Subject: Benchtop spin coater for our resist labs

Hello,

We equip university and pilot-line labs. They need a benchtop spin coater that spreads photoresist on silicon wafers in a thin, even film. We expect to sell about 300 a year.

Most work is on 100 mm wafers, at up to 9,000 rpm. The machine must also take 150 mm wafers at up to 5,000 rpm, and ramp either size at 8,000 rpm/s. The operator picks a stored recipe, watches the wafer while it spins, and works in gloves, so starting, stopping and holding the wafer must not depend on a menu.

Space is tight: at most 340 mm wide, 430 mm deep and 280 mm high when closed, hoses not counted. A shelf hangs 520 mm above the bench. One person carries the machine, so 16 kg is the limit.

The lid should open at least 90 degrees with one hand and no more than 15 N, and stay where it is left. Opening it, or hitting an emergency stop, must bring the wafer to rest within 1 s without relying on software. If the mains fails, the wafer must stay held until it has stopped.

Each lab has 220 V, 50 Hz with IEC C13 cords, and we allow 500 W. Vacuum is available from an outside pump, at least 60 kPa below atmosphere, through 6 mm tube. Waste liquid and exhaust leave separately at the rear, through fittings for 19.05 mm tube.

The machine will meet photoresist, PGMEA, acetone and isopropanol, in rooms of 15 to 35 °C. Whatever catches the resist must come out for cleaning with ordinary hand tools. A spill on top must never reach the electrics, even with that part removed. Liquid sucked into the vacuum line must not reach the pump.

Please send us your proposal.

Regards,
Purchasing, laboratory equipment

The designer's answer:

**What the wafer asks of the drive**

A 150 mm wafer weighs about 28 g, so its inertia is ½ × 0.028 × 0.075² = 0.79 kg cm². With chuck, spindle and motor I estimate 1.4 kg cm². A ramp of 8,000 rpm/s is 838 rad/s², which takes 0.12 N m, plus about 0.05 N m of friction. A 200 W servo motor covers this and keeps the input low: the drive draws 1.5 A and the 24 V supply 0.3 A, so 1.8 A × 220 V = 396 W.

**Where the motor goes**

The simplest drive puts the motor under the spindle. Its 78 mm body and 30 mm shaft would then lie between the base plate and the lower bearing. That lifts the bearing from 79 to 131 mm above the bench and the closed machine from 252 to about 304 mm, against 280 allowed. The vacuum would also need a way in above the coupling.

So the motor stands 65 mm behind the spindle and drives it by a toothed belt, 48 to 24 teeth. At 5,000 rpm of the motor the spindle turns 10,000, and 0.64 N m becomes about 0.3. The spindle's lower end is free for the vacuum. The motor slides in slots, and two threaded bars under the plate let its screws be worked from above.

**Holding the wafer**

Clips would disturb the film and the balance, so vacuum holds the wafer on a 75 mm chuck. A 100 mm wafer overhangs it by 12.5 mm, and by 9.8 mm at its flat, which keeps resist from being drawn under. The grooves cover about 1,380 mm², so 60 kPa gives 83 N. At a friction of 0.12 and a mean radius of 24 mm that passes 0.24 N m. The 150 mm wafer needs 0.07 N m in the ramp, and a quick stop at the motor's rated torque would take about 0.2. That is too near slipping, so the drive's quick stop is set to at most 0.30 N m at the motor, which the belt makes 0.15 N m at the spindle: (0.15 + 0.05) × 0.79 / 1.4 = 0.11 N m at the wafer.

Air runs through a 3.5 mm bore in a 17-4PH spindle to a seal block at its foot. The rotary seal there runs on an 8 mm tail, where 10,000 rpm means 4.2 m/s. The valve is open to the pump without current, and a non-return fitting keeps the vacuum if the pump stops too. A trap outside the rear panel catches liquid before the switch, valve and pump. Its polypropylene jar holds 12 ml and shows the level.

Two 6001 bearings sit 65 mm apart, preloaded by a wave spring. A lip seal above them faces the bowl; what passes it leaves through a gutter and a weep hole.

**Catching resist, and keeping it off the electrics**

The bowl is 195 mm inside, which leaves 22.5 mm round a 150 mm wafer. Its floor falls 3° to a gutter with the drain. A single removable bowl would leave the electrics open whenever it is being washed. I therefore put a fixed drip tray under it. The tray's mouth is 210 mm and the deck's opening 206, so drips from the edge land inside.

The bowl's drain stub hangs free in the tray's wider stub, with 3.9 mm all round, and ends in a socket. Lifting the bowl thus parts the drain without tools. The socket sends liquid out by a lower pipe and vapour by an upper one, both 19.05 mm and falling 2° to the rear. Bowl, tray and drain are stainless steel 304.

**A lid to see through**

Acetone attacks acrylic, so the lid is 6 mm soda-lime glass, chemically toughened after drilling. It weighs 0.55 kg, and with its handle pulls about 0.6 N m round the rear hinge. A gas strut would need room beside the bowl; a friction hinge of 1.5 N m holds the lid at any angle by itself. Opening takes (1.5 + 0.6) / 0.22 m = 9.5 N. The hinge stops at 105°; on the way there the handle rises to 465 mm above the bench. Hinge and lid come off together on a shoe with two M5 screws, which frees the bowl.

**Stopping without the controller's software**

24 V runs through the emergency stop and a lid sensor to the servo drive's enable input. Breaking it starts a quick stop. The emergency stop also opens the contactor, but about 1 s later, so that the drive can still brake. It does so by firmware, so a relay in the 24 V circuit must take over: it parts the motor from the drive and shorts its windings through resistors, to be worked out for the same limit. At a steady 0.15 N m from the drive, a 150 mm wafer at 6,000 rpm stops in 1.4 × 10⁻⁴ × 628 / 0.15 = 0.59 s. With a 100 mm wafer the inertia is about 0.73 kg cm², so from 10,000 rpm it takes 0.73 × 10⁻⁴ × 1,047 / 0.15 = 0.51 s, which the 0.18 N m left at top speed allows. Through the resistors, braking fades with the speed. From 0.15 N m at 6,000 rpm, with 0.05 of friction, the 150 mm wafer takes 0.59 × ln(0.20 / 0.05) = 0.82 s, but with half that friction 0.59 × ln(0.175 / 0.025) = 1.15 s. So a second relay, which a capacitor holds in for 0.3 s, must then halve the resistance. By that time braking has faded to 0.175 × e^(−0.3 / 0.59) − 0.025 = 0.08 N m. Doubled to 0.16, it stops the wafer in another 0.59 / 2 × ln(0.185 / 0.025) = 0.59 s, so 0.89 s in all, and with friction it stays under the 0.20 at the start. Even without this step, from 0.25 N m at 10,000 rpm, the 100 mm wafer takes 0.73 × 10⁻⁴ × 1,047 / 0.25 × ln(0.30 / 0.05) = 0.55 s. Still to be worked out are the resistors, from the motor's winding data and up to 40 J a stop, and a place for both relays, as the rail has only 18 mm free. A second lid sensor lets the controller check the first.

Three push buttons stop, start and hold the wafer; recipes are on a touch screen beside them.

**A chassis inside a sheet-metal shell**

Hanging the drive on the housing would put its unbalance into thin sheet. Instead a 6.35 mm aluminium base plate carries drive, drain and electrics, and the feet screw into it through the floor. The same plate in steel would add 2.1 kg and use up the mass margin.

At 300 a year no press or mould tool is justified. The housing is 1.52 mm steel DC01, laser-cut, bent, welded and powder-coated. This asks for constant thickness, reliefs where bends meet, and flanges that leave the chassis a way in from behind. Bowl and tray are spun from round blanks, so they are bodies of revolution with their drains drilled afterwards. Spindle parts are turned, with the surfaces that must run true cut in one chucking where possible. Deck, manifold and handle are milled from aluminium. Gaskets are laser-cut from cellular sheet.

Bought parts are the motor and servo drive, belt and pulleys, bearings, seals, hinge, valve, vacuum switch, screen, buttons, emergency stop, fan, feet and mains parts. The fan should pass about 25 m³/h, which 60 W of loss warms by some 7 K.

**Order of assembly**

1. Build the spindle into its housing, then add motor, belt and seal block on the motor plate.
2. Fit manifold, electrics, drive unit and drain to the base plate.
3. Slide this chassis into the welded housing from behind; fit hatch, feet, fan, controls, rear panel and trap.
4. Screw on the drip tray, then lower the cover with its deck and draw it down by four tie rods from under the floor.
5. Fit bowl, chuck and lid.

**Check against the request**

- Size: met. 302 mm wide over the emergency stop, 387 deep over the trap, 252 high over the handle. As the lid swings, the handle reaches 465 mm, under the 520 mm shelf.
- Mass: estimated at 12 to 14 kg against 16; to be weighed.
- Speed: 10,000 rpm by the belt ratio against 9,000; to be tested. With a 150 mm wafer I expect 6,000 rpm from this chuck against 5,000; to be tested.
- Ramp: 0.17 N m needed, and at least 0.18 available; to be tested, as the inertia is an estimate.
- Stop within 1 s without software: missed. The controller's software plays no part, but the drive brakes by its own firmware. With both relays I calculate 0.89 s at half the expected friction; to be tested once they are in.
- Wafer held without mains: provided by valve and non-return fitting; to be tested until the wafer rests. With the relays, which drop out with the mains, that is about 1 s; without them it may coast for 1.4 × 10⁻⁴ × 628 / 0.025 = 3.5 s.
- Lid: angle met at 105°. The 9.5 N and holding at every angle follow from the hinge's rating; to be tested.
- Power: 396 W against 500, met by the ratings.
- Connections: met for mains and vacuum, with a C14 inlet and a 6 mm vacuum port. Missed for waste and exhaust: their pipes end as plain 19.05 mm tube, and the two tube fittings must still be added. They may reach 51 mm past the pipes before the machine is deeper than 430.
- Bowl out with hand tools: met, with two lid screws and three bowl screws.
- Controls and view: met, with a button each for start, stop and hold, and a glass lid.
- Thin, even film: not shown yet; its thickness has to be measured across coated wafers of both sizes.
- Spills, solvents, liquid in the vacuum line and running in rooms of 15 to 35 °C: to be tested, after three changes. The weep hole opens under the tray, in the space of the electrics, so it needs a hose that leads out of the housing. Acetone attacks the screen's PC-ABS bezel and the buttons' polycarbonate lenses, which need a resistant cover, and the ABS fan guard, which must be replaced by a metal one. Once the jar's 12 ml are full, liquid can go on to the pump, so the trap needs a level sensor that bars the next start in time and, as the valve stays open without current, a float above that level that shuts the way to the pump.

The lid has no lock, so the wafer still turns for a moment as it opens. That could cut a hand, so a lock that stays shut without current must hold the lid until the spindle has stopped. It must let the handle rise just far enough to trip the lid sensors, so that pulling at the lid still stops the wafer. Until then safe opening is missed. Still to be worked out are the bolt and its place, a signal of standstill that needs no software, and a way to free the lid by hand after a power cut.

Weak spots I accept:

- The gutter keeps about 1.5 ml after draining.
- The small trap must be emptied regularly.
- Wafers below 100 mm need a smaller chuck.
- Tensioning the belt means taking off bowl, cover and tray.

The model that follows doesn't yet include the brake relays, the lid lock, the tube fittings or the three changes against liquids. All must be in place, and relays and lock tested together with the drive's torque limit, before we release the machine to you.

design.py (build123d, millimetres) builds the pieces and their assembly, and ends with product, the parts list, where each made piece names the folder of its shop programs. Its other words: bodies: what moves as one, the first standing still; joins: how the copies of a body hold; joints: a tree, each at 0 in the pose drawn; after: joints that move first; holds_by: the pair that keeps a setting, or hand, or load; lifts_off: kept on by its weight, or free to be pulled out; loose: taken away before the rest moves; stops: copies that meet at the end of a range; couples: gears, screws, belts and cables; order: each copy with the way it comes from, and how far; show: about six seconds of the product at work; comes_out: pulls right out; in_place: wound, tied or threaded where it sits; yearly: how many are made in a year; spec: the ratings, loads, sizes and flows of such a product; turn: leaves its place by turning; drives: what moves each axis; tools: tool points with their payload; harnesses: wires and cables with their ends, holds and runs, cut to length; tolerances: datums, sizes and fits that matter, by piece. Part 1 of 5:

FILE: design.py
"""Benchtop wafer spin coater. The origin lies on the bench under the spindle; the controls face -y."""
import math
from collections import namedtuple

from build123d import *


def sin(angle):
    return math.sin(math.radians(angle))


def cos(angle):
    return math.cos(math.radians(angle))


def tan(angle):
    return math.tan(math.radians(angle))


def on_circle(diameter, *angles):
    return [(diameter / 2 * cos(a), diameter / 2 * sin(a)) for a in angles]


def on_corners(width, depth, x=0, y=0):
    return [(x + i * width / 2, y + j * depth / 2) for j in (-1, 1) for i in (-1, 1)]


def copies(name, last, first=1):
    return [f"{name}-{k}" for k in range(first, last + 1)]


UP, DOWN, LEFT, RIGHT, FORE, AFT = (0, 0, 1), (0, 0, -1), (-1, 0, 0), (1, 0, 0), (0, -1, 0), (0, 1, 0)
ABOVE, BELOW = (Align.CENTER, Align.CENTER, Align.MIN), (Align.CENTER, Align.CENTER, Align.MAX)
FAR = 500

# Fasteners. A blind thread is given as (size, depth of the thread, depth of its core hole)
G18 = 9.728  # G1/8, ISO 228
CLEAR = {2: 2.4, 3: 3.4, 4: 4.5, 5: 5.5}
TAP_DRILL = {2: 1.6, 3: 2.5, 4: 3.3, 5: 4.2, G18: 8.8}
PITCH = {2: 0.4, 3: 0.5, 4: 0.7, 5: 0.8, G18: 0.907}
CLINCH_HOLE = {3: 4.2, 4: 5.4, 5: 6.4}
STANDOFF_STUD, STANDOFF_THREAD, THUMB_THREAD = 5, 7, 12
SUNK_HEAD = 2.24  # times the size, ISO 10642
EDGE = 0.5
SQUEEZED = 0.8  # what is left of a flat gasket's thickness when it is clamped
CORD, GLAND_W, GLAND_DEEP = 1.5, 2, 1.2  # all O-rings and their grooves

# Housing
SHEET, BEND_R = 1.52, 1.52
BEND = SHEET + BEND_R
RELIEF_PAST, CORNER_GAP = 0.8, 0.4
BRUSHED = 0.3  # the break on cut edges that a hand meets
DRESSED_R = 1.2  # the welded corners are ground round, as far as the sheet's thickness allows
WIDTH, REAR_Y, TUB_Z = 280, 129, 15
HALF = WIDTH / 2
TUB_TOP, SEAM, COVER_TOP = 181, 1.6, 218
COVER_Z = TUB_TOP + SEAM
FLANGE = 18
SLOPE, FRONT_Y, FRONT_LENGTH = 20, -154.5, 163.5
FRONT = Plane((0, FRONT_Y, TUB_TOP), x_dir=RIGHT, z_dir=(0, -cos(SLOPE), sin(SLOPE)))
CHIN_R, NOSE_R, NOSE_SEAM_Y, NOSE_GAP = 20, 16, -129, 0.4
CHIN_Y, CHIN_Z = FRONT_Y - FRONT_LENGTH * sin(SLOPE), TUB_TOP - FRONT_LENGTH * cos(SLOPE)
FLOOR_Y = CHIN_Y + (CHIN_Z - TUB_Z) / tan(SLOPE)
CREASE_Y, CREASE_Z = CHIN_Y + CHIN_R * sin(SLOPE), CHIN_Z + CHIN_R * cos(SLOPE)
CREASE_LENGTH = (CREASE_Z - TUB_Z - BEND) / sin(SLOPE)
CREASE_END_Y = CREASE_Y + CREASE_LENGTH * cos(SLOPE)
BACK_Y = REAR_Y + SHEET
FLANGE_SCREW_X = 129
COVER_SCREWS = [(i * FLANGE_SCREW_X, y) for y in (-90, 112) for i in (-1, 1)]
GUIDE_D, GUIDE_WALL, GUIDE_L, GUIDE_HOLE, ROD_L, ROD_NUT_H = 7.938, 0.9, COVER_Z - TUB_Z - SHEET, 8.1, 180, 4.7
REAR_SCREWS = [(i * FLANGE_SCREW_X, z) for z in (31, 98, 165) for i in (-1, 1)]
FEET = [(i * 115.5, y) for y in (-170, 98) for i in (-1, 1)]
FOOT_D, FOOT_PAD, FOOT_CAP_D = 29, 11, 26
FOOT_BORE, FOOT_SEAT = 10, 8.5
SEAM_GASKET_T, GASKET_INSET = 2.4, 2
BASE_T, BASE_W, BASE_R, BASE_FRONT, BASE_REAR = 6.35, 242, 4, -176, 124
BASE_Z = TUB_Z + SHEET
BASE_TOP = BASE_Z + BASE_T
BASE_SCREWS = on_corners(110, 270, y=-20)
ACCESS_D, ACCESS_W, ACCESS_L, ACCESS_R, ACCESS_MIDDLE = 66, 72, 102, 12, (-14, 33)  # opening under seal block and belt
HATCH_W, HATCH_L, HATCH_R, HATCH_T, HATCH_MIDDLE = 106, 130, 6, 1.21, (-10, 25)
HATCH_SCREWS = on_corners(HATCH_W - 2 * HATCH_R, 82, *HATCH_MIDDLE)

# Controls, on the sloped front
PANEL_W, PANEL_H, PANEL_R, PANEL_DOWN, PANEL_GAP = 224, 119.5, 4.5, 73, 0.5
PANEL = FRONT.location * Pos(0, -PANEL_DOWN)
PANEL_SCREWS = on_corners(214, 108)
FRAME_W, FRAME_H, FRAME_R, WINDOW_W, WINDOW_H, WINDOW_CORNER = 252, 137.5, 3, 214, 111.5, 12
BUTTONS = [(-76.5, k * 30.5) for k in (1, 0, -1)]
BUTTON_HOLE, BUTTON_D, BUTTON_PROUD, BUTTON_STROKE = 22.3, 26, 2.8, 2  # IEC 60947-5-1 mounting hole
LENS_D, LENS_T, CAP_D, CAP_L = 21.5, 1.2, 16.5, 8
BARREL_L, TAB_L, SWITCH_TABS = 28, 6, on_corners(10, 8)
BARREL_D, BARREL_THREAD, CONTACT_BLOCK_D = 22, 14, 19
BARREL_NUT, BARREL_NUT_H = 24, 3  # a deep socket passes between the buttons
SCREEN_X, SCREEN_W, SCREEN_H, SCREEN_R, SCREEN_PROUD, SCREEN_RIM = 21.5, 136, 95, 4.5, 5, 2.5
OVERLAY_Z, OVERLAY_T, DISPLAY_W, DISPLAY_H = 3.5, 1, 98, 61
SCREEN_BODY_W, SCREEN_BODY_H, SCREEN_DEEP, CLAMP_HOOK = 124, 84, 30, 10.5
CLAMP_W, CLAMP_OUT, CLAMP_H, CLAMP_TONGUE, CLAMP_SCREW_L = 12, 4, 9, (8, 5, 5), 20
CLAMPS, SCREEN_SOCKET = on_corners(90, SCREEN_BODY_H), (-35, 15)

# Left wall
STOP_Y, STOP_Z, STOP_D, STOP_PROUD, STOP_COLLAR_D, STOP_COLLAR_H, STOP_STROKE = -113, 145, 40, 21.5, 32, 8, 4
STOP_SKIRT_D, STOP_BRIM, STOP_FLUTES, STOP_SEAM = 37, 7, 48, 3.5
ARROWS, ARROW_R, ARROW_W, ARROW_SWEEP, ARROW_DEEP = 3, 14.5, 2, 80, 0.4
FAN_Y, FAN_Z, GUARD, GUARD_R, GUARD_H, GUARD_WALL = 61.5, 71.5, 86, 3, 10, 1.5
GRILLE_D, GRILLE_FLATS, GRILLE_RINGS, GRILLE_HUB, RIB_W, SPOKE_PAIRS, SPOKE_PITCH = 86, 80, (75, 63, 51, 39), 28, 1, 8, 5.5
FAN, FAN_T, FAN_BORE, GUARD_BASE_H = 80, 25, 76, 4
FAN_SCREWS = on_corners(71.5, 71.5)  # 80 mm fan pattern
FAN_HUB_D, FAN_HUB_L, FAN_JOURNAL_D, FAN_JOURNAL_L, FAN_ROTOR_IN, BLADES, BLADE_R, BLADE_ANGLE = 32, 19, 8, 16, 11.5, 7, 25, 50
BASE_RIB_RADII = (29, 19, 9)
FAN_SLOT_RADII, FAN_SLOT_W, FAN_SPOKES, FAN_SPOKE_W = (19, 27, 35), 6, 4, 3

# Deck, bowl and lid
DECK_W, DECK_D, DECK_R, DECK_T, DECK_GAP = 266, 236, 6, 14, 1
DECK_Z = COVER_TOP + DECK_GAP
DECK_TOP = DECK_Z + DECK_T
DECK_SCREWS = on_corners(216, 196)
DECK_THREAD, SHOE_THREAD, REST_THREAD = (4, 9, 11), (5, 10.5, 12), (2, 6, 8)
RECESS_D, OPENING_D, DECK_EDGE_R, RECESS_CHAMFER = 218, 206, 1.5, 1.5
COVER_OPENING_D, SENSOR_HOLE, DECK_GASKET_T, DECK_SPACER_D = 208, 6, 1.5, 10
LID_D, LID_T, LID_OPEN = 215, 6, 105
LID_SEAL_BORE, LID_SEAL_T, LID_SEAL_ROOM, LID_SEAL_GAP = 208, 4, 2.9, 60  # the gap in degrees
LID_Z = DECK_TOP - LID_T
LID_HOLE, LID_WASHER_D, LID_WASHER_T, SLEEVE_D, SLEEVE_BORE, SLEEVE_L = 4, 7, 0.5, 3.6, 3.1, 5
HINGE_HOLE, BUSH_D, BUSH_BORE = 6.5, 6, 4.2
RIM_Z = LID_Z - LID_SEAL_ROOM
BOWL_T, BOWL_DEPTH, BOWL_RIM_D, BOWL_MOUTH_D, BOWL_D, BOWL_FLOOR_D = 0.91, 61.1, 216, 200, 195, 174
BOWL_GASKET_T, BOWL_GASKET_ROOM, BOWL_GASKET_GAP = 3, 2.1, 4  # the gap in degrees
BOWL_Z, RECESS_DEEP = RIM_Z - BOWL_DEPTH, LID_T + LID_SEAL_ROOM + BOWL_T + BOWL_GASKET_ROOM
COLLAR_D, CROWN_D, FLOOR_FALL = 64, 66, 3  # the floor falls from its crown to a gutter round the wall
CROWN_H = (BOWL_FLOOR_D - CROWN_D) / 2 * tan(FLOOR_FALL)
BOWL_INSIDE = [(BOWL_RIM_D / 2, BOWL_DEPTH), (BOWL_MOUTH_D / 2, BOWL_DEPTH, 2), (BOWL_MOUTH_D / 2, 53, 2), (BOWL_D / 2, 50.5, 2), (BOWL_D / 2, 11, 5),
               (BOWL_FLOOR_D / 2, 8, 3), (BOWL_FLOOR_D / 2, 0, 4), (CROWN_D / 2, CROWN_H, 20), (COLLAR_D / 2, CROWN_H)]  # radius, height, bend radius
HINGE_Y, HINGE_W, HINGE_RISE, LEAF_L, LEAF_T = 103, 42, 7, 15, 5
KNUCKLES_W, KNUCKLE_W, KNUCKLE_R, KNUCKLE_BLEND_R, HINGE_PIN_D, HINGE_PIN_HEAD = 40, 22, 6.5, 3, 4, 6.5
PAD_L, PAD_T = 10, 0.5
HINGE_PAD_L, HINGE_PAD_T = 13, 0.3
LEAF_Z, BACKING_Z = DECK_TOP + HINGE_PAD_T, LID_Z - HINGE_PAD_T - SHEET
HINGE_Z = LEAF_Z + HINGE_RISE
HINGE_PAD_Y = HINGE_Y - LEAF_L + HINGE_PAD_L / 2
HINGE_SHOE_SCREWS, HINGE_LID_SCREWS = ([(i * 13, y) for i in (-1, 1)] for y in (113.5, HINGE_PAD_Y))
FLAP_THREAD, HINGE_LUG, LUG_RADII, LUG_L = 4.5, 100, (2.5, 5.5), 3  # the lugs' span in degrees
SHOE_FRONT, SHOE_Z, SHOE_PLAY, EAR_W, EAR_T, EAR_H, EAR_Z = 109.5, 225, 0.2, 84, 6, 11.5, DECK_Z
SHOE_SCREWS, SHOE_WASHER_D = [(i * 36, 225.5) for i in (-1, 1)], 9  # x and z
HANDLE_Y, HANDLE_W, HANDLE_H, HANDLE_FOOT, HANDLE_FOOT_TOP, HANDLE_EDGE_R = -121.5, 41, 18.5, 26, 4, 1.5
HANDLE_SCREWS = [(i * 12, -98.5) for i in (-1, 1)]
REST_Y, REST_L, REST_W, REST_H, REST_R, REST_FOOT_W, REST_FOOT_T, REST_FOOT_R = -115.5, 28, 4, 3.2, 1.5, 5, 0.8, 1
REST_SCREWS = [(i * 17.5, REST_Y) for i in (-1, 1)]
HANDLE_STEP, HANDLE_WALL, HANDLE_SOLE = 10, 4.5, SQUEEZED * PAD_T
HANDLE_SECTION = [(0, REST_H), (HANDLE_STEP, REST_H), (HANDLE_STEP, HANDLE_SOLE), (HANDLE_FOOT, HANDLE_SOLE), (HANDLE_FOOT, HANDLE_FOOT_TOP, 1.8), (19, HANDLE_FOOT_TOP, 10),
                  (HANDLE_WALL, 7, 3.5), (HANDLE_WALL, 12, 3.5), (9, 14.5, 1.8), (7.5, HANDLE_H, 1.8), (0, 15.5, 5)]  # from the front face, height over the glass, radius
SENSORS, SENSOR_D, SENSOR_L, SENSOR_UNDER = [(i * 9, -114) for i in (-1, 1)], 5, 17, 1
MAGNETS, MAGNET_D, MAGNET_H, MAGNET_SUNK, GLUE_PLAY = [(x, y - HANDLE_Y) for x, y in SENSORS], 4, 2, 0.1, 0.1  # on the sensors' axes

# Spindle and drive. Heights are from the top of the motor plate; sections are lists of (diameter, z)
POST_D, POST_H, POST_THREAD, PLATE_T = 12.7, 46, (5, 12, 15), 7.94
PLATE_Z = BASE_TOP + POST_H
PLATE_TOP = PLATE_Z + PLATE_T
PLATE_W, PLATE_D, PLATE_R, PLATE_Y = 90, 144, 6, 32
POSTS = on_corners(PLATE_W - 16, PLATE_D - 16, y=PLATE_Y)
PLATE_BORE, SLIP = 36, 0.03
SPIGOT_D, FLANGE_D = PLATE_BORE - SLIP, 62
HOUSING_SCREWS = on_circle(52, 45, 135, 225, 315)
BLOCK_SCREWS = on_circle(52, 0, 205, 270)
COLLAR_SCREWS, COLLAR_THREAD = on_circle(46, 90, 200, 340), (4, 10, 12)  # uneven, so that the bowl fits only with its stub in the drain
SCUPPERS, SCUPPER_W = (35, 145, 270), 22  # the collar's openings, in degrees, between its screws
TRAY_SCREWS, TRAY_THREAD = on_circle(44, *SCUPPERS), (3, 7, 9)
BEARING_BORE, BEARING_D, BEARING_W, INNER_RING_D = 12, 28, 8, 17.1  # 6001
WAVES, WAVE_D, WAVE_BORE, WAVE_T = 3, 27.6, 23.6, 0.4
CIRCLIP_GROOVE_D, CIRCLIP_GROOVE_W = 29.4, 1.3  # DIN 472
LOWER_BEARING, UPPER_BEARING, SPRING_ROOM = 2, 67, 2
LOWER_SHOULDER, UPPER_FACE = LOWER_BEARING + BEARING_W, UPPER_BEARING + BEARING_W

HOUSING_H, HOUSING_SEAT, HOUSING_LIP = 91, 85, UPPER_FACE + SPRING_ROOM
HOUSING_D, HOUSING_THROAT, HOUSING_SPIGOT, HOUSING_FLANGE_T, HOUSING_WAIST_L = 40, 13, 4, 8, 62
COLLAR_BORE, PILOT_TOP, NECK_D, LIP_SEAL_D, SEAL_W = 34, 89.5, 28, 24, 5
PILOT_D, PILOT_GROOVE_D, COLLAR_RING, COLLAR_RING_Z, TRAY_RING = COLLAR_BORE - 0.1, COLLAR_BORE - 2 * GLAND_DEEP, 31, 87.4, 54
GUTTER_D, GUTTER_Z, DAM_D, DAM_TOP, WEEP_D, WEEP_Z, WEEP_L = 21, 80, 15.5, 81.5, 3, 81, 21.5  # leak-off between lip seal and bearing
HOUSING_OUTSIDE = [(SPIGOT_D - 2 * EDGE, -HOUSING_SPIGOT), (SPIGOT_D, EDGE - HOUSING_SPIGOT), (SPIGOT_D, 0), (FLANGE_D - 2 * EDGE, 0), (FLANGE_D, EDGE)]
HOUSING_NECK = [(NECK_D - 2 * EDGE, HOUSING_H), (NECK_D, HOUSING_H - EDGE), (NECK_D, PILOT_TOP), (PILOT_D - 0.6, PILOT_TOP), (PILOT_D, PILOT_TOP - 0.3),
                (PILOT_D, HOUSING_SEAT), (FLANGE_D - 2 * EDGE, HOUSING_SEAT), (FLANGE_D, HOUSING_SEAT - EDGE)]
HOUSING_BORE = [(BEARING_D + 1, -HOUSING_SPIGOT), (BEARING_D, 1 - HOUSING_SPIGOT), (BEARING_D, HOUSING_LIP), (HOUSING_THROAT, HOUSING_LIP)]
HOUSING_SEAL_SEAT = [(LIP_SEAL_D + 0.6, HOUSING_H), (LIP_SEAL_D, HOUSING_H - EDGE), (LIP_SEAL_D, HOUSING_H - SEAL_W)]
HOUSING_GUTTER = [(GUTTER_D, HOUSING_H - SEAL_W), (GUTTER_D, GUTTER_Z), (DAM_D, GUTTER_Z), (DAM_D, DAM_TOP), (HOUSING_THROAT, DAM_TOP)]

PULLEY_TOP, PULLEY_HUB, PULLEY_BORE, BELT_PITCH, BELT_W, BELT_T = -9.5, 7, 10, 3, 9, 1.2  # HTD 3M
PITCH_LINE, TOOTH_R, TOOTH_SUNK = 0.38, 0.8, 0.3
SPINDLE_HUB_D, MOTOR_HUB_D, CHEEK_T, CHEEK_H, BELT_PLAY = 20, 30, 1, 2, 1
SET_SCREW_D, SET_SCREW_L, SET_SCREW_Z = 4, 5, PULLEY_TOP - PULLEY_HUB / 2
KEY_W, KEY_L, KEY_DOWN, KEY_PROUD, KEYWAY_DEEP = 5, 20, 18.5, 2, 2.3  # DIN 6885
SPINDLE_TEETH, MOTOR_TEETH, MOTOR_Y = 24, 48, 65
MOTOR, MOTOR_L, MOTOR_FLANGE_T, MOTOR_PILOT, MOTOR_SHAFT_D, BELT_TAKE_UP = 60, 78, 7, 50, 14, 3
MOTOR_R, MOTOR_NOTCH, MOTOR_PILOT_H, MOTOR_SHAFT_L, MOTOR_SHAFT_INSIDE, ENCODER_D, ENCODER_L = 4, 10.5, 3, 30, 20, 54, 20
MOTOR_SCREWS = on_circle(70, 45, 135, 225, 315)
POWER_OUTLET, ENCODER_OUTLET, OUTLET_PROUD, OUTLET_W, OUTLET_H = 44, 68, 10, 18, 12
NUT_BAR_W, NUT_BAR_T, NUT_BAR_PITCH = 12, 4.76, 2 * MOTOR_SCREWS[0][0]

SPINDLE_D, SPINDLE_BORE, SPINDLE_TOP, SPINDLE_END, TAIL_D, TAIL_TOP = 15.875, 3.5, 105.5, -41, 8, -31
DRIVER_D, DRIVER_T, DRIVER_Z, NOSE_BORE, TIGHT, DRIVER_TIGHT = 32, 5, HOUSING_H + 1, 10, 0.03, 0.02
DRIVER_TOP = DRIVER_Z + DRIVER_T
SEAT_D, LAND_D, PULLEY_SEAT_D = BEARING_BORE + 0.005, BEARING_BORE - SLIP, PULLEY_BORE - 0.02  # the bearings' seats are k5
DRIVER_SEAT_D, NOSE_D = NOSE_BORE + DRIVER_TIGHT, NOSE_BORE - SLIP
SPINDLE_TAIL = [(TAIL_D - 1.2, SPINDLE_END), (TAIL_D, SPINDLE_END + 1.6), (TAIL_D, TAIL_TOP), (PULLEY_SEAT_D - 0.6, TAIL_TOP), (PULLEY_SEAT_D, TAIL_TOP + EDGE),
                (PULLEY_SEAT_D, PULLEY_TOP), (11.8, PULLEY_TOP), (11.8, 0), (SEAT_D, 1), (SEAT_D, LOWER_SHOULDER), (SPINDLE_D, LOWER_SHOULDER)]
SPINDLE_NOSE = [(NOSE_D - 1, SPINDLE_TOP), (NOSE_D, SPINDLE_TOP - 1), (NOSE_D, DRIVER_TOP + 1), (DRIVER_SEAT_D, DRIVER_TOP), (DRIVER_SEAT_D, DRIVER_Z), (LAND_D - 0.4, DRIVER_Z),
                (LAND_D, DRIVER_Z - EDGE), (LAND_D, UPPER_FACE + 2), (SEAT_D, UPPER_FACE + 1), (SEAT_D, UPPER_BEARING), (SPINDLE_D, UPPER_BEARING)]
RELIEF_W, CENTRE_D = 1.3, 4.5
TAIL_RELIEFS = [(7.6, TAIL_TOP - RELIEF_W), (9.6, PULLEY_TOP - RELIEF_W), (11.6, LOWER_SHOULDER - RELIEF_W)]  # run-outs of the grinding wheel
NOSE_RELIEFS = [(9.6, DRIVER_Z), (11.6, UPPER_BEARING)]
THROWER, DRAW_THREAD = (11, DAM_TOP + 1), (4, 8)  # a groove's root and height; size and depth of the thread in the nose
NOSE_RING, NOSE_RING_Z, NOSE_GROOVE_D = 7.5, DRIVER_TOP + 3.5, NOSE_BORE - 2 * GLAND_DEEP
PIN_D, PIN_L, PIN_CIRCLE, PIN_HOLE, PIN_HOLES, PIN_HOLE_DEEP, PIN_FUNNEL_D, PIN_POINT = 3, 13, 21, 3.2, 12, 8.5, 5.6, 60
PIN_TIP = [(0.2, PIN_L), (PIN_D, PIN_L - (PIN_D - 0.2) / 2 / tan(PIN_POINT / 2))]
PINS, CHUCK_PIN_HOLES = on_circle(PIN_CIRCLE, 0, 180), on_circle(PIN_CIRCLE, *range(0, 360, 360 // PIN_HOLES))
PULLER_HOLES, PULLER_THREAD = on_circle(PIN_CIRCLE, 90, 270), 4
FLAT_X, FLAT_W = 4.5, 4.2
SPACER_D, SPACER_BORE, SPACER_L = BEARING_D - 0.2, 24.4, UPPER_BEARING - LOWER_SHOULDER - 0.2

BLOCK_D, BLOCK_H, BLOCK_FLANGE_T, BLOCK_SPIGOT, BLOCK_CUP, BLOCK_FLOOR, BLOCK_OPEN_Y = 42, 43, 6, 3, 31, -24, 6
BLOCK_FLAT, BLOCK_FLAT_H, BLOCK_PORT_DOWN, BLOCK_PASSAGE, CHAMBER_D = 19.5, 16, 35, 4, 11
CHAMBER_DOWN = BLOCK_PORT_DOWN + BLOCK_PASSAGE / 2 - 0.2  # the passage starts below the chamber's floor, so that no liquid stays
SEAL_D, SEAL_DOWN = 18, 29.5
BLOCK_TOP = [(SPIGOT_D - 2 * EDGE, BLOCK_SPIGOT), (SPIGOT_D, BLOCK_SPIGOT - EDGE), (SPIGOT_D, 0), (FLANGE_D - 2 * EDGE, 0), (FLANGE_D, -EDGE)]
BLOCK_BODY = [(BLOCK_D - 2 * EDGE, -BLOCK_H), (BLOCK_D, EDGE - BLOCK_H), (BLOCK_D, -BLOCK_FLANGE_T), (FLANGE_D - 2 * EDGE, -BLOCK_FLANGE_T), (FLANGE_D, EDGE - BLOCK_FLANGE_T)]
BLOCK_BORE = [(BLOCK_CUP, BLOCK_SPIGOT), (BLOCK_CUP, BLOCK_FLOOR), (SEAL_D + 0.6, BLOCK_FLOOR), (SEAL_D, BLOCK_FLOOR - EDGE), (SEAL_D, -SEAL_DOWN), (CHAMBER_D, -SEAL_DOWN)]
PORT_THREAD = (G18, 7.5, 9)

TRAY_T, TRAY_HOLE, TRAY_FLOOR_D, TRAY_D, TRAY_RIM_D, TRAY_FALL, TRAY_KNEE = 0.61, 34.5, 181, 210, 222, 2, 12.5
TRAY_SEAL_BORE, TRAY_SEAL_T, TRAY_SEAL_ROOM = 213, 5, 3.5
TRAY_Z = PLATE_TOP + HOUSING_SEAT + TRAY_T
TRAY_H = COVER_TOP - SHEET - TRAY_SEAL_ROOM - TRAY_Z
TRAY_INSIDE = [(TRAY_RIM_D / 2, TRAY_H), (TRAY_D / 2, TRAY_H, 1.2), (TRAY_D / 2, TRAY_KNEE, 10), (TRAY_FLOOR_D / 2, (CROWN_D - TRAY_FLOOR_D) / 2 * tan(TRAY_FALL), 3),
               (CROWN_D / 2, 0, 20), (TRAY_HOLE / 2, 0)]  # radius, height, bend radius

COLLAR_H, COLLAR_WAIST, COLLAR_BEAD, COLLAR_BEAD_D, COLLAR_FOOT_D, COLLAR_POCKET_D, COLLAR_POCKET_DEEP = 16, 54, 3, 60, 58, 7, 2.2
COLLAR_LIP, SCUPPER_Z = BOWL_Z + CROWN_H - TRAY_Z, PLATE_TOP + PILOT_TOP - TRAY_Z
COLLAR_TOP = [(COLLAR_BEAD_D - 2 * EDGE, COLLAR_H), (COLLAR_BEAD_D, COLLAR_H - EDGE), (COLLAR_BEAD_D, COLLAR_LIP), (COLLAR_D, COLLAR_LIP)]
COLLAR_FOOT = [(COLLAR_FOOT_D, 0), (COLLAR_FOOT_D, COLLAR_LIP - BOWL_T), (COLLAR_D, COLLAR_LIP - BOWL_T)]
COLLAR_INSIDE = [(COLLAR_BORE + 0.8, 0), (COLLAR_BORE, 1), (COLLAR_BORE, COLLAR_H)]
CHUCK_D, CHUCK_T, CHUCK_SOCKET, CHUCK_HOLE, GROOVE_W, GROOVE_DEEP = 75, 2, 9, 3, 1.6, 0.5
SKIRT_D, SKIRT_BORE, SKIRT_H, SKIRT_ROOF = 66, COLLAR_BEAD_D + 2, 7, 3
CHUCK_OUTSIDE = [(DRIVER_D - 2 * EDGE, -CHUCK_SOCKET), (DRIVER_D, EDGE - CHUCK_SOCKET), (DRIVER_D, -SKIRT_H), (SKIRT_D, -SKIRT_H), (SKIRT_D, CHUCK_T - 4, 2),
                 (CHUCK_D, CHUCK_T - 2.5, 1), (CHUCK_D, CHUCK_T)]
CHUCK_BORE = [(NOSE_BORE + 1.2, -CHUCK_SOCKET), (NOSE_BORE, 1.5 - CHUCK_SOCKET), (NOSE_BORE, 0)]
CHUCK_RINGS = range(13, 69, 11)
CHUCK_Z = PLATE_TOP + DRIVER_TOP + CHUCK_SOCKET
WAFER_Z = CHUCK_Z + CHUCK_T
WAFER_D, WAFER_T, WAFER_FLAT = 100, 0.525, 32.5  # SEMI M1

# Drain
DRAIN_CIRCLE, DRAIN_ANGLE = 147, 210
(DRAIN_X, DRAIN_Y), = on_circle(DRAIN_CIRCLE, DRAIN_ANGLE)
DRAIN_D, DRAIN_WALL, DRAIN_FALL, DRAIN_POST_H = 19.05, 1.2, 2, 65
STUB_L, STUB_TOP, PIPE_L = 42, BOWL_Z + 0.3, 187
TRAY_STUB_D, TRAY_STUB_WALL, TRAY_STUB_L = 28.575, 0.9, 15
TRAY_STUB_TOP = TRAY_Z + (CROWN_D - DRAIN_CIRCLE) / 2 * tan(TRAY_FALL) - 0.1
PIPE_END = [(DRAIN_D - 0.6, 0), (DRAIN_D, 0.3)]
SOCKET_D, SOCKET_H, SOCKET_BORE, SOCKET_FLOOR, SOCKET_OUTLETS = 41.275, 61, 34, 4, (12.5, 48.5)  # liquid below, vapour above
PIPE_START = SOCKET_BORE / 2 + 1  # the pipes stop on shoulders in the socket's wall
OUTLET_STEPS = [(DRAIN_D, PIPE_START), (16.5, 13)]  # diameter, and how far from the socket's axis it ends
STUB_FLANGE_D, STUB_FLANGE_BORE, DRAIN_SEAL_BORE, DRAIN_SEAL_T, DRAIN_SEAL_ROOM = 47, TRAY_STUB_D + 0.15, 30, 5, 3.5
STUD_D, STUD_L, STUD_RELIEF_D, STUD_RELIEF_W = 5, 9, 3.8, 2
SOCKET_FOOT = [(STUD_RELIEF_D, -STUD_L), (STUD_D, 0.6 - STUD_L), (STUD_D, 0), (SOCKET_D - 2 * EDGE, 0), (SOCKET_D, EDGE)]
SOCKET_RIM = [(SOCKET_D - 2 * EDGE, SOCKET_H), (SOCKET_D, SOCKET_H - EDGE)]
SOCKET_INSIDE = [(SOCKET_BORE + 2 * EDGE, SOCKET_H), (SOCKET_BORE, SOCKET_H - EDGE), (SOCKET_BORE, SOCKET_FLOOR)]
SOCKET_Z = BASE_TOP + DRAIN_POST_H
STUB_FLANGE_Z = SOCKET_Z + SOCKET_H + DRAIN_SEAL_ROOM
PIPE_WAY = (0, cos(DRAIN_FALL), -sin(DRAIN_FALL))
PIPES = [Plane((DRAIN_X, DRAIN_Y, SOCKET_Z + z), x_dir=RIGHT, z_dir=PIPE_WAY) for z in SOCKET_OUTLETS]
GROMMETS, GROMMET_HOLE = [(DRAIN_X, pipe.origin.Z - (REAR_Y - DRAIN_Y) * tan(DRAIN_FALL)) for pipe in PIPES], 25

# Vacuum manifold; places from the trap's axis on its underside
MANIFOLD_X, MANIFOLD_Y = -86, 155
MANIFOLD_W, MANIFOLD_L, MANIFOLD_H, WINDOW_GAP = 44, 51, 31, 0.75
INLET_PORT_Z, PORT_X, PORT_Z, VALVE_Y, VALVE_SCREW_X = 7.5, 9, 22, -38, 16
VALVE_PORT_D, BAFFLE_Z, BAFFLE_T, BAFFLE_HOLE, BAFFLE_HOLES, TRAP_LID_T = 3, 13, 3, 9, on_circle(22, 100, 160, 220), 5
DEMISTER_H, DEMISTER_PLAY = MANIFOLD_H - BAFFLE_Z - BAFFLE_T, 0.5
TRAP_LID_RIM = [(MANIFOLD_W - 2, TRAP_LID_T), (MANIFOLD_W, TRAP_LID_T - 1), (MANIFOLD_W, 0)]
GALLERIES = [(0, INLET_PORT_Z, 8, -14), (PORT_X, PORT_Z, 8, -10), (-PORT_X, PORT_Z, 5.5, VALVE_Y + 2)]  # x, z, diameter, y of the end
VALVE_THREAD, MANIFOLD_FEET = (3, 6, 8), [(i * 16, -42) for i in (-1, 1)]
VALVE_BODY_H, VALVE_SEAT, VALVE_STROKE, VALVE_GASKET, ORIFICE_D = 12, 4, 1, 0.5, 2.5
COIL_W, COIL_H, PLUNGER_D, PLUNGER_L = 22, 24, 6, 18
NIPPLE_L, SWITCH_D, SWITCH_FLATS, SWITCH_HEXAGON_H, FITTING_D, FITTING_FLATS, UNION_D, UNION_THREAD, UNION_FLATS, UNION_NUT_H = 5, 16, 14, 6, 11.5, 12, 14, 18, 17, 4
SWITCH_PORT_D, SWITCH_SEAT, SWITCH_STROKE, PISTON_D, PISTON_T, PISTON_STEM_D, PISTON_L, PISTON_PLAY = 3, 2, 1, 10, 2, 3, 14, 0.06
JAR_D, JAR_H, JAR_BORE, JAR_FLOOR, JAR_RIM, JAR_BOSS, JAR_RING, JAR_THREAD = 38, 18, 34, 3.5, 4, 10, 37, (5, 11, 13)
JAR_OUTSIDE = [(JAR_D - 2, -JAR_H), (JAR_D, 1 - JAR_H), (JAR_D, -JAR_RIM), (MANIFOLD_W, -JAR_RIM), (MANIFOLD_W, 0)]
JAR_SCREW_L, JAR_KNOB, JAR_SCREW_RING, JAR_SCREW_GLAND = 45, (12, 7.5, 20, 11.5), 5, 8.5  # the knob's shoulder and head, across and high
VACUUM_PORT_X, VACUUM_PORT_Z, UNION_HOLE, UNION_L, FITTING_L, SWITCH_L, VALVE_W, HOSE_D = -98, 115, 14.3, 21, 15.5, 32, 16, 6

# Electrics
DRIVE_X, DRIVE_Y, DRIVE_Z, DRIVE_W, DRIVE_D, DRIVE_H = 98, 112, 30, 40, 110, 128
DRIVE_SCREWS = (DRIVE_Z + 10, DRIVE_Z + DRIVE_H - 10)
DRIVE_FEET, DRIVE_TOE, DRIVE_HEEL, WEB_END = [(DRIVE_X + 8, DRIVE_Y - y) for y in (28, 92)], 100, 20, 14
DRIVE_SOCKETS = {"motor": (-9, 100, 9, 21, 8), "mains": (-9, 62, 9, 16, 8), "resistor": (-9, 22, 9, 11, 8),
                 "encoder": (10, 102, 9, 18, 6), "control": (10, 62, 8.5, 12, 13), "enable": (10, 22, 9, 9, 7)}  # x, z, width, height, depth
SHROUD, SINK_Y, SINK_SLOTS, SINK_PITCH, DRIVE_VENTS, DRIVE_VENT_PITCH = 3, -45, 11, 7, 15, 6
FILTER_X, FILTER_Y, FILTER_W, FILTER_L, FILTER_H, FILTER_PITCH = 62, 66, 28, 42, 30, 60
BUSHING_W, BUSHING_H, BUSHING_L = 18, 8, 5
CONDUCTOR_D, CONDUCTOR_L, CONDUCTORS = 1.5, FILTER_L + 2 * BUSHING_L, {"L": -4, "N": 4}
RESISTOR_X, RESISTOR_Y, RESISTOR_W, RESISTOR_L, RESISTOR_LUG_W, RESISTOR_LUG_T = 38, 44, 16, 50, 8, 2
RESISTOR_HOLES = on_corners(21.4, 39.7)[1:3]
RESISTOR_CORE_D, RESISTOR_CORE_L = 12, 54
LUG_T, CASE_R = 1, 2
RAIL_X, RAIL_Y, RAIL_L = 52, -92, 126
RAIL_W, RAIL_H, RAIL_CHANNEL, RAIL_T = 35, 7.5, 27, 1  # IEC 60715
CATCH, CATCH_H = 0.7, 3.5
RAIL_SCREWS = [(RAIL_X + i * 50, RAIL_Y) for i in (-1, 1)]
RailUnit = namedtuple("RailUnit", "width length shoulder crown height poles")
END_STOP, TERMINAL, SUPPLY, CONTACTOR = RailUnit(8, 44, 18, 20, 28, 0), RailUnit(5.2, 48, 30, 20, 39, 1), RailUnit(35, 90, 30, 45, 51, 4), RailUnit(18, 82, 44, 45, 60, 2)
CLAMP_DOWN, BRIDGE_PIN, BRIDGE_DEEP = 9, 2, 14
BOARD_X, BOARD_Y, BOARD_W, BOARD_D, BOARD_R, BOARD_T, STANDOFF_H = -66, -102, 100, 88, 2, 1.6, 10
BOARD_HOLES = on_corners(BOARD_W - 8, BOARD_D - 8)
PINOUT = {"J1": ["VIN", "GND"], "J2": ["+24V", "GND", "HMI_A", "HMI_B"],
          "J3": ["+24V", "STOP", "+24V", "RED"], "J4": ["+24V", "START", "+24V", "GREEN"], "J5": ["+24V", "HOLD", "+24V", "YELLOW"],
          "J6": ["+24V", "SAFE", None, "+24V", "ESTOP"], "J7": ["HELD", None, "COIL"], "J8": ["SAFE", "RUN", "GND", "+24V", "LID", "GND"], "J9": ["+24V", "FAN"],
          "J10": ["+24V", "VALVE", None, None, "+24V", "VACUUM"], "J11": ["DRIVE_A", "DRIVE_B", "GND"], "J13": ["RUN", "GND"]}  # nets of the board's sockets, from pin 1
INLET_X, INLET_Z, INLET_W, INLET_H = 60, 100, 27.5, 47.5  # cut-out of an IEC 60320 C14 module
INLET_PITCH, INLET_FLANGE, INLET_DEEP, INLET_PLAY = 40, 2.5, 22, 0.5
C14_MOUTH, C14_DEEP = [(-12.2, -22), (12.2, -22), (12.2, -10), (7.7, -5.5), (-7.7, -5.5), (-12.2, -10)], 17
C14_PINS, FUSE_Y, ROCKER_Y = [(-7, -15.5), (7, -15.5), (0, -11.5)], 1.5, 15.5
INLET_TABS = {"L": (6, 14), "N": (-6, 14), "PE": (0, -8)}
INLET_SCREWS = [(INLET_X + i * INLET_PITCH / 2, INLET_Z) for i in (-1, 1)]
REAR_EARTHS, COVER_EARTH, EARTH_STUD_D, WASHER_T, RING_T = [(x, 150) for x in (34, INLET_X)], (100, -72), 4, 0.8, 0.8
WALL_EARTH, PANEL_EARTH, WELD_STUD_L = (-115, 95), (-98, -15), 10
MOUNT_W, MOUNT_H = 20, 4.5
STAY_W, STAY_H, STAY_R, STAY_FOOT, STAY_SLOTS, STAY_PITCH, STAY_SLOT = 22, 78, 3, 14, 5, 8, 11
STAY_HOLES = [(-8.5, i * STAY_W / 4) for i in (-1, 1)]
STAYS = [(PLATE_W / 2, -15, PLATE_TOP), (-84, -17, BASE_TOP)]
PLATE_STAY_SCREWS, BASE_STAY_SCREWS = ([(x + u, y + v) for u, v in STAY_HOLES] for x, y, _ in STAYS)
VENT_L, VENT_W, VENT_PITCH, VENT_ROWS = 36, 4, 8, (48, 92, 136)
VENTS = [(x + k * VENT_PITCH, z) for x, count, rows in ((-32, 8, VENT_ROWS[:2]), (92, 4, VENT_ROWS)) for z in rows for k in range(count)]

# Holes of the base plate
FILTER_SCREWS = [(FILTER_X, FILTER_Y + i * FILTER_PITCH / 2) for i in (-1, 1)]
RESISTOR_SCREWS = [(RESISTOR_X + x, RESISTOR_Y + y) for x, y in RESISTOR_HOLES]
MANIFOLD_SCREWS = [(MANIFOLD_X + x, MANIFOLD_Y + y) for x, y in MANIFOLD_FEET]
BASE_M4 = FEET + BASE_SCREWS + HATCH_SCREWS + DRIVE_FEET + FILTER_SCREWS + RAIL_SCREWS + BASE_STAY_SCREWS
BASE_M3 = [(BOARD_X + x, BOARD_Y + y) for x, y in BOARD_HOLES] + RESISTOR_SCREWS
BASE_SUNK = [*POSTS, (DRAIN_X, DRAIN_Y), *MANIFOLD_SCREWS]


# ---------------------------------------------------------------- Sections and features

def outline(*corners):
    """A face through corners (u, v); a third number rounds that corner."""
    face = Face(Wire.make_polygon([c[:2] for c in corners]))
    for u, v, radius in (c for c in corners if len(c) == 3):
        face = face.fillet_2d(radius, [face.vertices().sort_by_distance((u, v, 0))[0]])
    return face if face.normal_at().Z > 0 else -face


def bent(*corners, thickness=SHEET):
    """The section of a bent sheet whose metal lies left of the line through corners; a third number is that bend's inside radius."""
    points = [Vector(c[:2]) for c in corners]
    ways = [(b - a).normalized() for a, b in zip(points, points[1:])]
    near, far = [], []
    for corner, point, before, after in zip(corners, points, [ways[0], *ways], [*ways, ways[-1]]):
        across = point + Vector(UP).cross(before + after) * (thickness / (1 + before.dot(after)))
        inside = corner[2] if len(corner) == 3 else BEND_R
        turn = before.cross(after).Z
        radii = [(), ()] if abs(turn) < 1e-9 else [(inside + thickness,), (inside,)][::1 if turn > 0 else -1]
        near.append((point.X, point.Y, *radii[0]))
        far.append((across.X, across.Y, *radii[1]))
    return outline(*near, *reversed(far))


def turned(*corners):
    """A half section through corners (diameter, z), to revolve about Z."""
    return Plane.XZ * outline(*((c[0] / 2, *c[1:]) for c in corners))


def drilled(diameter, depth):
    """A blind hole down from z = 0, with the drill's point."""
    return Solid.revolve(turned((0, 0), (diameter, 0), (diameter, -depth), (0, -depth - diameter / 2 / tan(59))), 360, Axis.Z)


def tapped(size, depth, drill_depth):
    """A blind thread down from z = 0, with its core hole."""
    core = TAP_DRILL[size]
    section = turned((0, 0), (size, 0), (size, -depth), (core, -depth), (core, -drill_depth), (0, -drill_depth - core / 2 / tan(59)))
    return Solid.revolve(section, 360, Axis.Z)


def groove(root, z, width):
    """What an outside groove takes away, from z upward."""
    return Solid.revolve(turned((root, z), (FAR, z), (FAR, z + width), (root, z + width)), 360, Axis.Z)


def gland(ring, z):
    """What the groove for an O-ring of that bore takes from a face at height z."""
    inner, outer = ring + CORD - GLAND_W, ring + CORD + GLAND_W
    return Solid.revolve(turned((inner, z), (outer, z), (outer, z - GLAND_DEEP), (inner, z - GLAND_DEEP)), 360, Axis.Z)


def facing(point, way, x_dir=None):
    """The place at point whose z runs along way."""
    return Plane(point, x_dir=x_dir or (AFT if way[0] else RIGHT), z_dir=way).location


def front_y(z, inside=0):
    """Where the sloped front, or a plane so far inside it, passes height z."""
    return FRONT_Y + (z - TUB_TOP) * tan(SLOPE) + inside / cos(SLOPE)


TUB_MITRE_Y = FRONT_Y + BEND * tan((90 - SLOPE) / 2)
COVER_MITRE_Y = front_y(COVER_Z) + BEND * tan((90 + SLOPE) / 2)
MITRE = FLANGE - BEND


def mitre(y):
    """In plan, all that lies ahead of the two mitres which start at y."""
    half = [(FAR, -FAR), (FAR, y), (HALF - BEND, y), (HALF - FLANGE - 5, y + MITRE + 5)]
    return outline(*half, *((-u, v) for u, v in reversed(half)))


def front_corners(piece):
    """The side edges of its sloped front; a fillet runs on from them round the bends."""
    face = piece.faces().filter_by(FRONT).sort_by(Axis(FRONT.location))[-1]
    return face.outer_wire().edges().filter_by(Axis(FRONT.origin, FRONT.y_dir))


def outer_face(piece, way):
    """The largest of its outermost flat faces that way."""
    return piece.faces().filter_by(Plane((0, 0, 0), z_dir=way)).group_by(Axis((0, 0, 0), way))[-1].sort_by(SortBy.AREA)[-1]


# ---------------------------------------------------------------- Housing

def access():
    """The opening in floor and base plate through which seal block and belt come off."""
    with BuildSketch(mode=Mode.PRIVATE) as opening:
        Circle(ACCESS_D / 2)
        with Locations(ACCESS_MIDDLE):
            RectangleRounded(ACCESS_W, ACCESS_L, ACCESS_R)
    return opening.sketch

def make_tub():
    lip, flat = HALF - FLANGE, HALF - BEND
    low, high = TUB_Z + BEND + CORNER_GAP, TUB_TOP - BEND - CORNER_GAP
    with BuildPart() as tub:
        with BuildSketch(Plane.XZ.offset(-REAR_Y)):
            add(bent((0, TUB_Z), (HALF, TUB_Z), (HALF, TUB_TOP), (lip, TUB_TOP)))
        extrude(amount=REAR_Y - CHIN_Y)
        # The wall follows the front panel and the crease of the chin
        with BuildSketch(Plane.YZ.offset(lip)):
            add(outline((front_y(TUB_TOP, SHEET), TUB_TOP), (-FAR, TUB_TOP), (-FAR, TUB_Z + BEND), (CREASE_END_Y, TUB_Z + BEND),
                        (CREASE_Y + SHEET * cos(SLOPE), CREASE_Z - SHEET * sin(SLOPE))))
        extrude(amount=FLANGE, mode=Mode.SUBTRACT)
        # The floor follows the rounded corners of the chin
        with BuildSketch(Plane.XY.offset(TUB_Z)):
            with Locations((0, CREASE_END_Y)):
                Rectangle(HALF, FAR, align=(Align.MIN, Align.MAX))
            run = CHIN_R / sin(SLOPE)
            with Locations((HALF - CHIN_R, FLOOR_Y + run)):
                Ellipse(CHIN_R - SHEET, run - SHEET * sin(SLOPE), mode=Mode.SUBTRACT)
                Rectangle(HALF, 2 * (run - SHEET * sin(SLOPE)), align=(Align.MAX, Align.CENTER), mode=Mode.SUBTRACT)
            with Locations((flat, CREASE_END_Y)):
                Rectangle(BEND, FAR, align=(Align.MIN, Align.MAX))
        extrude(amount=BEND, mode=Mode.SUBTRACT)
        with BuildSketch(Plane.XY.offset(TUB_TOP - BEND)):
            add(mitre(TUB_MITRE_Y + CORNER_GAP))
        extrude(amount=BEND, mode=Mode.SUBTRACT)
        # Rear flange between two corner reliefs
        with Locations((HALF, REAR_Y, (low + high) / 2)):
            Box(2 * (BEND + RELIEF_PAST), 2 * (BEND + CORNER_GAP), FAR, mode=Mode.SUBTRACT)
        with BuildSketch(Plane.XY.offset(low)):
            add(bent((HALF, REAR_Y - FLANGE), (HALF, REAR_Y), (lip, REAR_Y)))
        extrude(amount=high - low)
        mirror(about=Plane.YZ)
        with Locations(*[facing((x, REAR_Y, z), AFT) for x, z in REAR_SCREWS]):
            Hole(CLINCH_HOLE[4] / 2, SHEET)
        with Locations(*[(x, y, TUB_TOP) for x, y in COVER_SCREWS]):
            Hole(GUIDE_HOLE / 2, SHEET)
        with BuildSketch(Plane.XY.offset(TUB_Z)):
            add(access())
            with Locations(*FEET, *BASE_SCREWS, *HATCH_SCREWS):
                Circle(CLEAR[4] / 2)
            with Locations(*COVER_SCREWS):
                Circle(CLEAR[5] / 2)
        extrude(amount=SHEET, mode=Mode.SUBTRACT)
        with BuildSketch(Plane.YZ.offset(-HALF)):
            with Locations((STOP_Y, STOP_Z)):
                Circle(BUTTON_HOLE / 2)
            with Locations((FAN_Y, FAN_Z)):
                Circle(FAN_BORE / 2)
                with Locations(*FAN_SCREWS):
                    Circle(CLEAR[4] / 2)
        extrude(amount=SHEET, mode=Mode.SUBTRACT)
    return tub.part


def make_chin():
    """The strip under the front, square to it, with rolled ends. Drawn in the front's coordinates."""
    with BuildPart() as skin:
        with BuildSketch(Plane.XY.offset(-SHEET)):
            with Locations((0, CHIN_R - FRONT_LENGTH)):
                SlotOverall(WIDTH, 2 * CHIN_R)
                Rectangle(WIDTH, CHIN_R, align=(Align.CENTER, Align.MIN), mode=Mode.SUBTRACT)
        extrude(amount=SHEET - CREASE_LENGTH)
        split(bisect_by=Plane(FRONT.location.inverse() * Pos(0, 0, TUB_Z)))
    outside = [*skin.faces().filter_by(GeomType.CYLINDER), skin.faces().filter_by(Axis.Y).sort_by(Axis.Y)[0]]
    with BuildPart() as chin:
        for face in outside:
            add(Solid.thicken(face, -SHEET))
    return chin.part


def make_front_panel():
    with BuildPart() as panel:
        with BuildSketch(Plane.YZ):
            add(bent((TUB_MITRE_Y + MITRE, TUB_TOP), (FRONT_Y, TUB_TOP), (CHIN_Y, CHIN_Z)))
        extrude(amount=HALF, both=True)
        fillet(panel.edges().filter_by(Axis((0, 0, 0), FRONT.z_dir)).sort_by(Axis.Z)[:2], CHIN_R)
        with BuildSketch():
            add(mitre(TUB_MITRE_Y))
        extrude(amount=FAR, mode=Mode.INTERSECT)
        fillet(front_corners(panel), DRESSED_R)
        with BuildSketch(Plane(PANEL)):
            RectangleRounded(PANEL_W + 2 * PANEL_GAP, PANEL_H + 2 * PANEL_GAP, PANEL_R + PANEL_GAP)
        extrude(amount=-SHEET, mode=Mode.SUBTRACT)
        chamfer(outer_face(panel, FRONT.z_dir).inner_wires().edges(), BRUSHED)
    return panel.part


def make_control_frame():
    # Spot-welded behind the front panel, so that the control plate lies flush
    with BuildPart() as frame:
        with BuildSketch():
            RectangleRounded(FRAME_W, FRAME_H, FRAME_R)
            with Locations(*PANEL_SCREWS):
                Circle(CLINCH_HOLE[3] / 2, mode=Mode.SUBTRACT)
        extrude(amount=-SHEET)
        with BuildSketch() as window:
            Rectangle(WINDOW_W, WINDOW_H)
            chamfer(window.vertices(), WINDOW_CORNER)
        extrude(amount=-SHEET, mode=Mode.SUBTRACT)
    return frame.part


def folded_rear_panel():
    # Carries the services and lets the cooling air out
    with BuildPart() as panel:
        with BuildSketch(Plane.YZ):
            add(bent((BACK_Y, TUB_Z), (BACK_Y, TUB_TOP), (BACK_Y - FLANGE, TUB_TOP)))
        extrude(amount=HALF - FLANGE - CORNER_GAP, both=True)
        with BuildSketch(Plane.XZ.offset(-BACK_Y)):
            with Locations((0, TUB_Z)):
                RectangleRounded(WIDTH - 2 * SHEET, TUB_TOP - TUB_Z - BEND - RELIEF_PAST, 2, align=(Align.CENTER, Align.MIN))
        extrude(amount=SHEET)
        with BuildSketch(Plane.XZ.offset(-BACK_Y)):
            with Locations(*REAR_SCREWS):
                Circle(CLEAR[4] / 2)
            with Locations(*VENTS):
                SlotOverall(VENT_L, VENT_W, rotation=90)
            with Locations((INLET_X, INLET_Z)):
                Rectangle(INLET_W, INLET_H)
            with Locations(*INLET_SCREWS):
                Circle(CLINCH_HOLE[3] / 2)
            with Locations(*GROMMETS):
                Circle(GROMMET_HOLE / 2)
            with Locations((VACUUM_PORT_X, VACUUM_PORT_Z)):
                Circle(UNION_HOLE / 2)
            with Locations(*REAR_EARTHS):
                Circle(EARTH_STUD_D / 2)
            with Locations((MANIFOLD_X, BASE_TOP + MANIFOLD_H / 2)):
                RectangleRounded(MANIFOLD_W + 2 * WINDOW_GAP, MANIFOLD_H + 2 * WINDOW_GAP, WINDOW_GAP)
        extrude(amount=SHEET, mode=Mode.SUBTRACT)
    return panel.part


def make_rear_panel():
    """Outline, vents and windows are broken; the round holes stay square for their clinch nuts and studs."""
    with BuildPart() as panel:
        add(folded_rear_panel())
        back = outer_face(panel, AFT)
        fold = back.edges().sort_by(Axis.Z)[-1]
        chamfer([edge for wire in back.wires() if len(wire.edges()) > 1 for edge in wire.edges() if edge != fold], BRUSHED)
    return panel.part


def make_floor_hatch():
    # Belt and rotary seal are changed through it
    with BuildPart() as hatch:
        with BuildSketch():
            with Locations(HATCH_MIDDLE):
                RectangleRounded(HATCH_W, HATCH_L, HATCH_R)
            with Locations(*HATCH_SCREWS):
                Circle(CLEAR[4] / 2, mode=Mode.SUBTRACT)
        extrude(amount=HATCH_T)
    return hatch.part


def make_guide_tube():
    # Leads a tie rod from under the floor to the cover, which is drawn down on its end
    return make_ring(GUIDE_D, GUIDE_D - 2 * GUIDE_WALL, GUIDE_L)


def make_seam_gasket():
    """It is kept by the ends of the guide tubes, which set its squeeze."""
    front, rear, width = FRONT_Y + GASKET_INSET + EDGE, BACK_Y - EDGE, FLANGE - GASKET_INSET
    with BuildPart() as gasket:
        with BuildSketch():
            with Locations((0, (front + rear) / 2)):
                RectangleRounded(WIDTH - 2 * GASKET_INSET, rear - front, GASKET_INSET)
                RectangleRounded(WIDTH - 2 * FLANGE, rear - front - 2 * width, GASKET_INSET, mode=Mode.SUBTRACT)
            with Locations(*COVER_SCREWS):
                Circle(GUIDE_HOLE / 2, mode=Mode.SUBTRACT)
        extrude(amount=SEAM_GASKET_T)
    return gasket.part
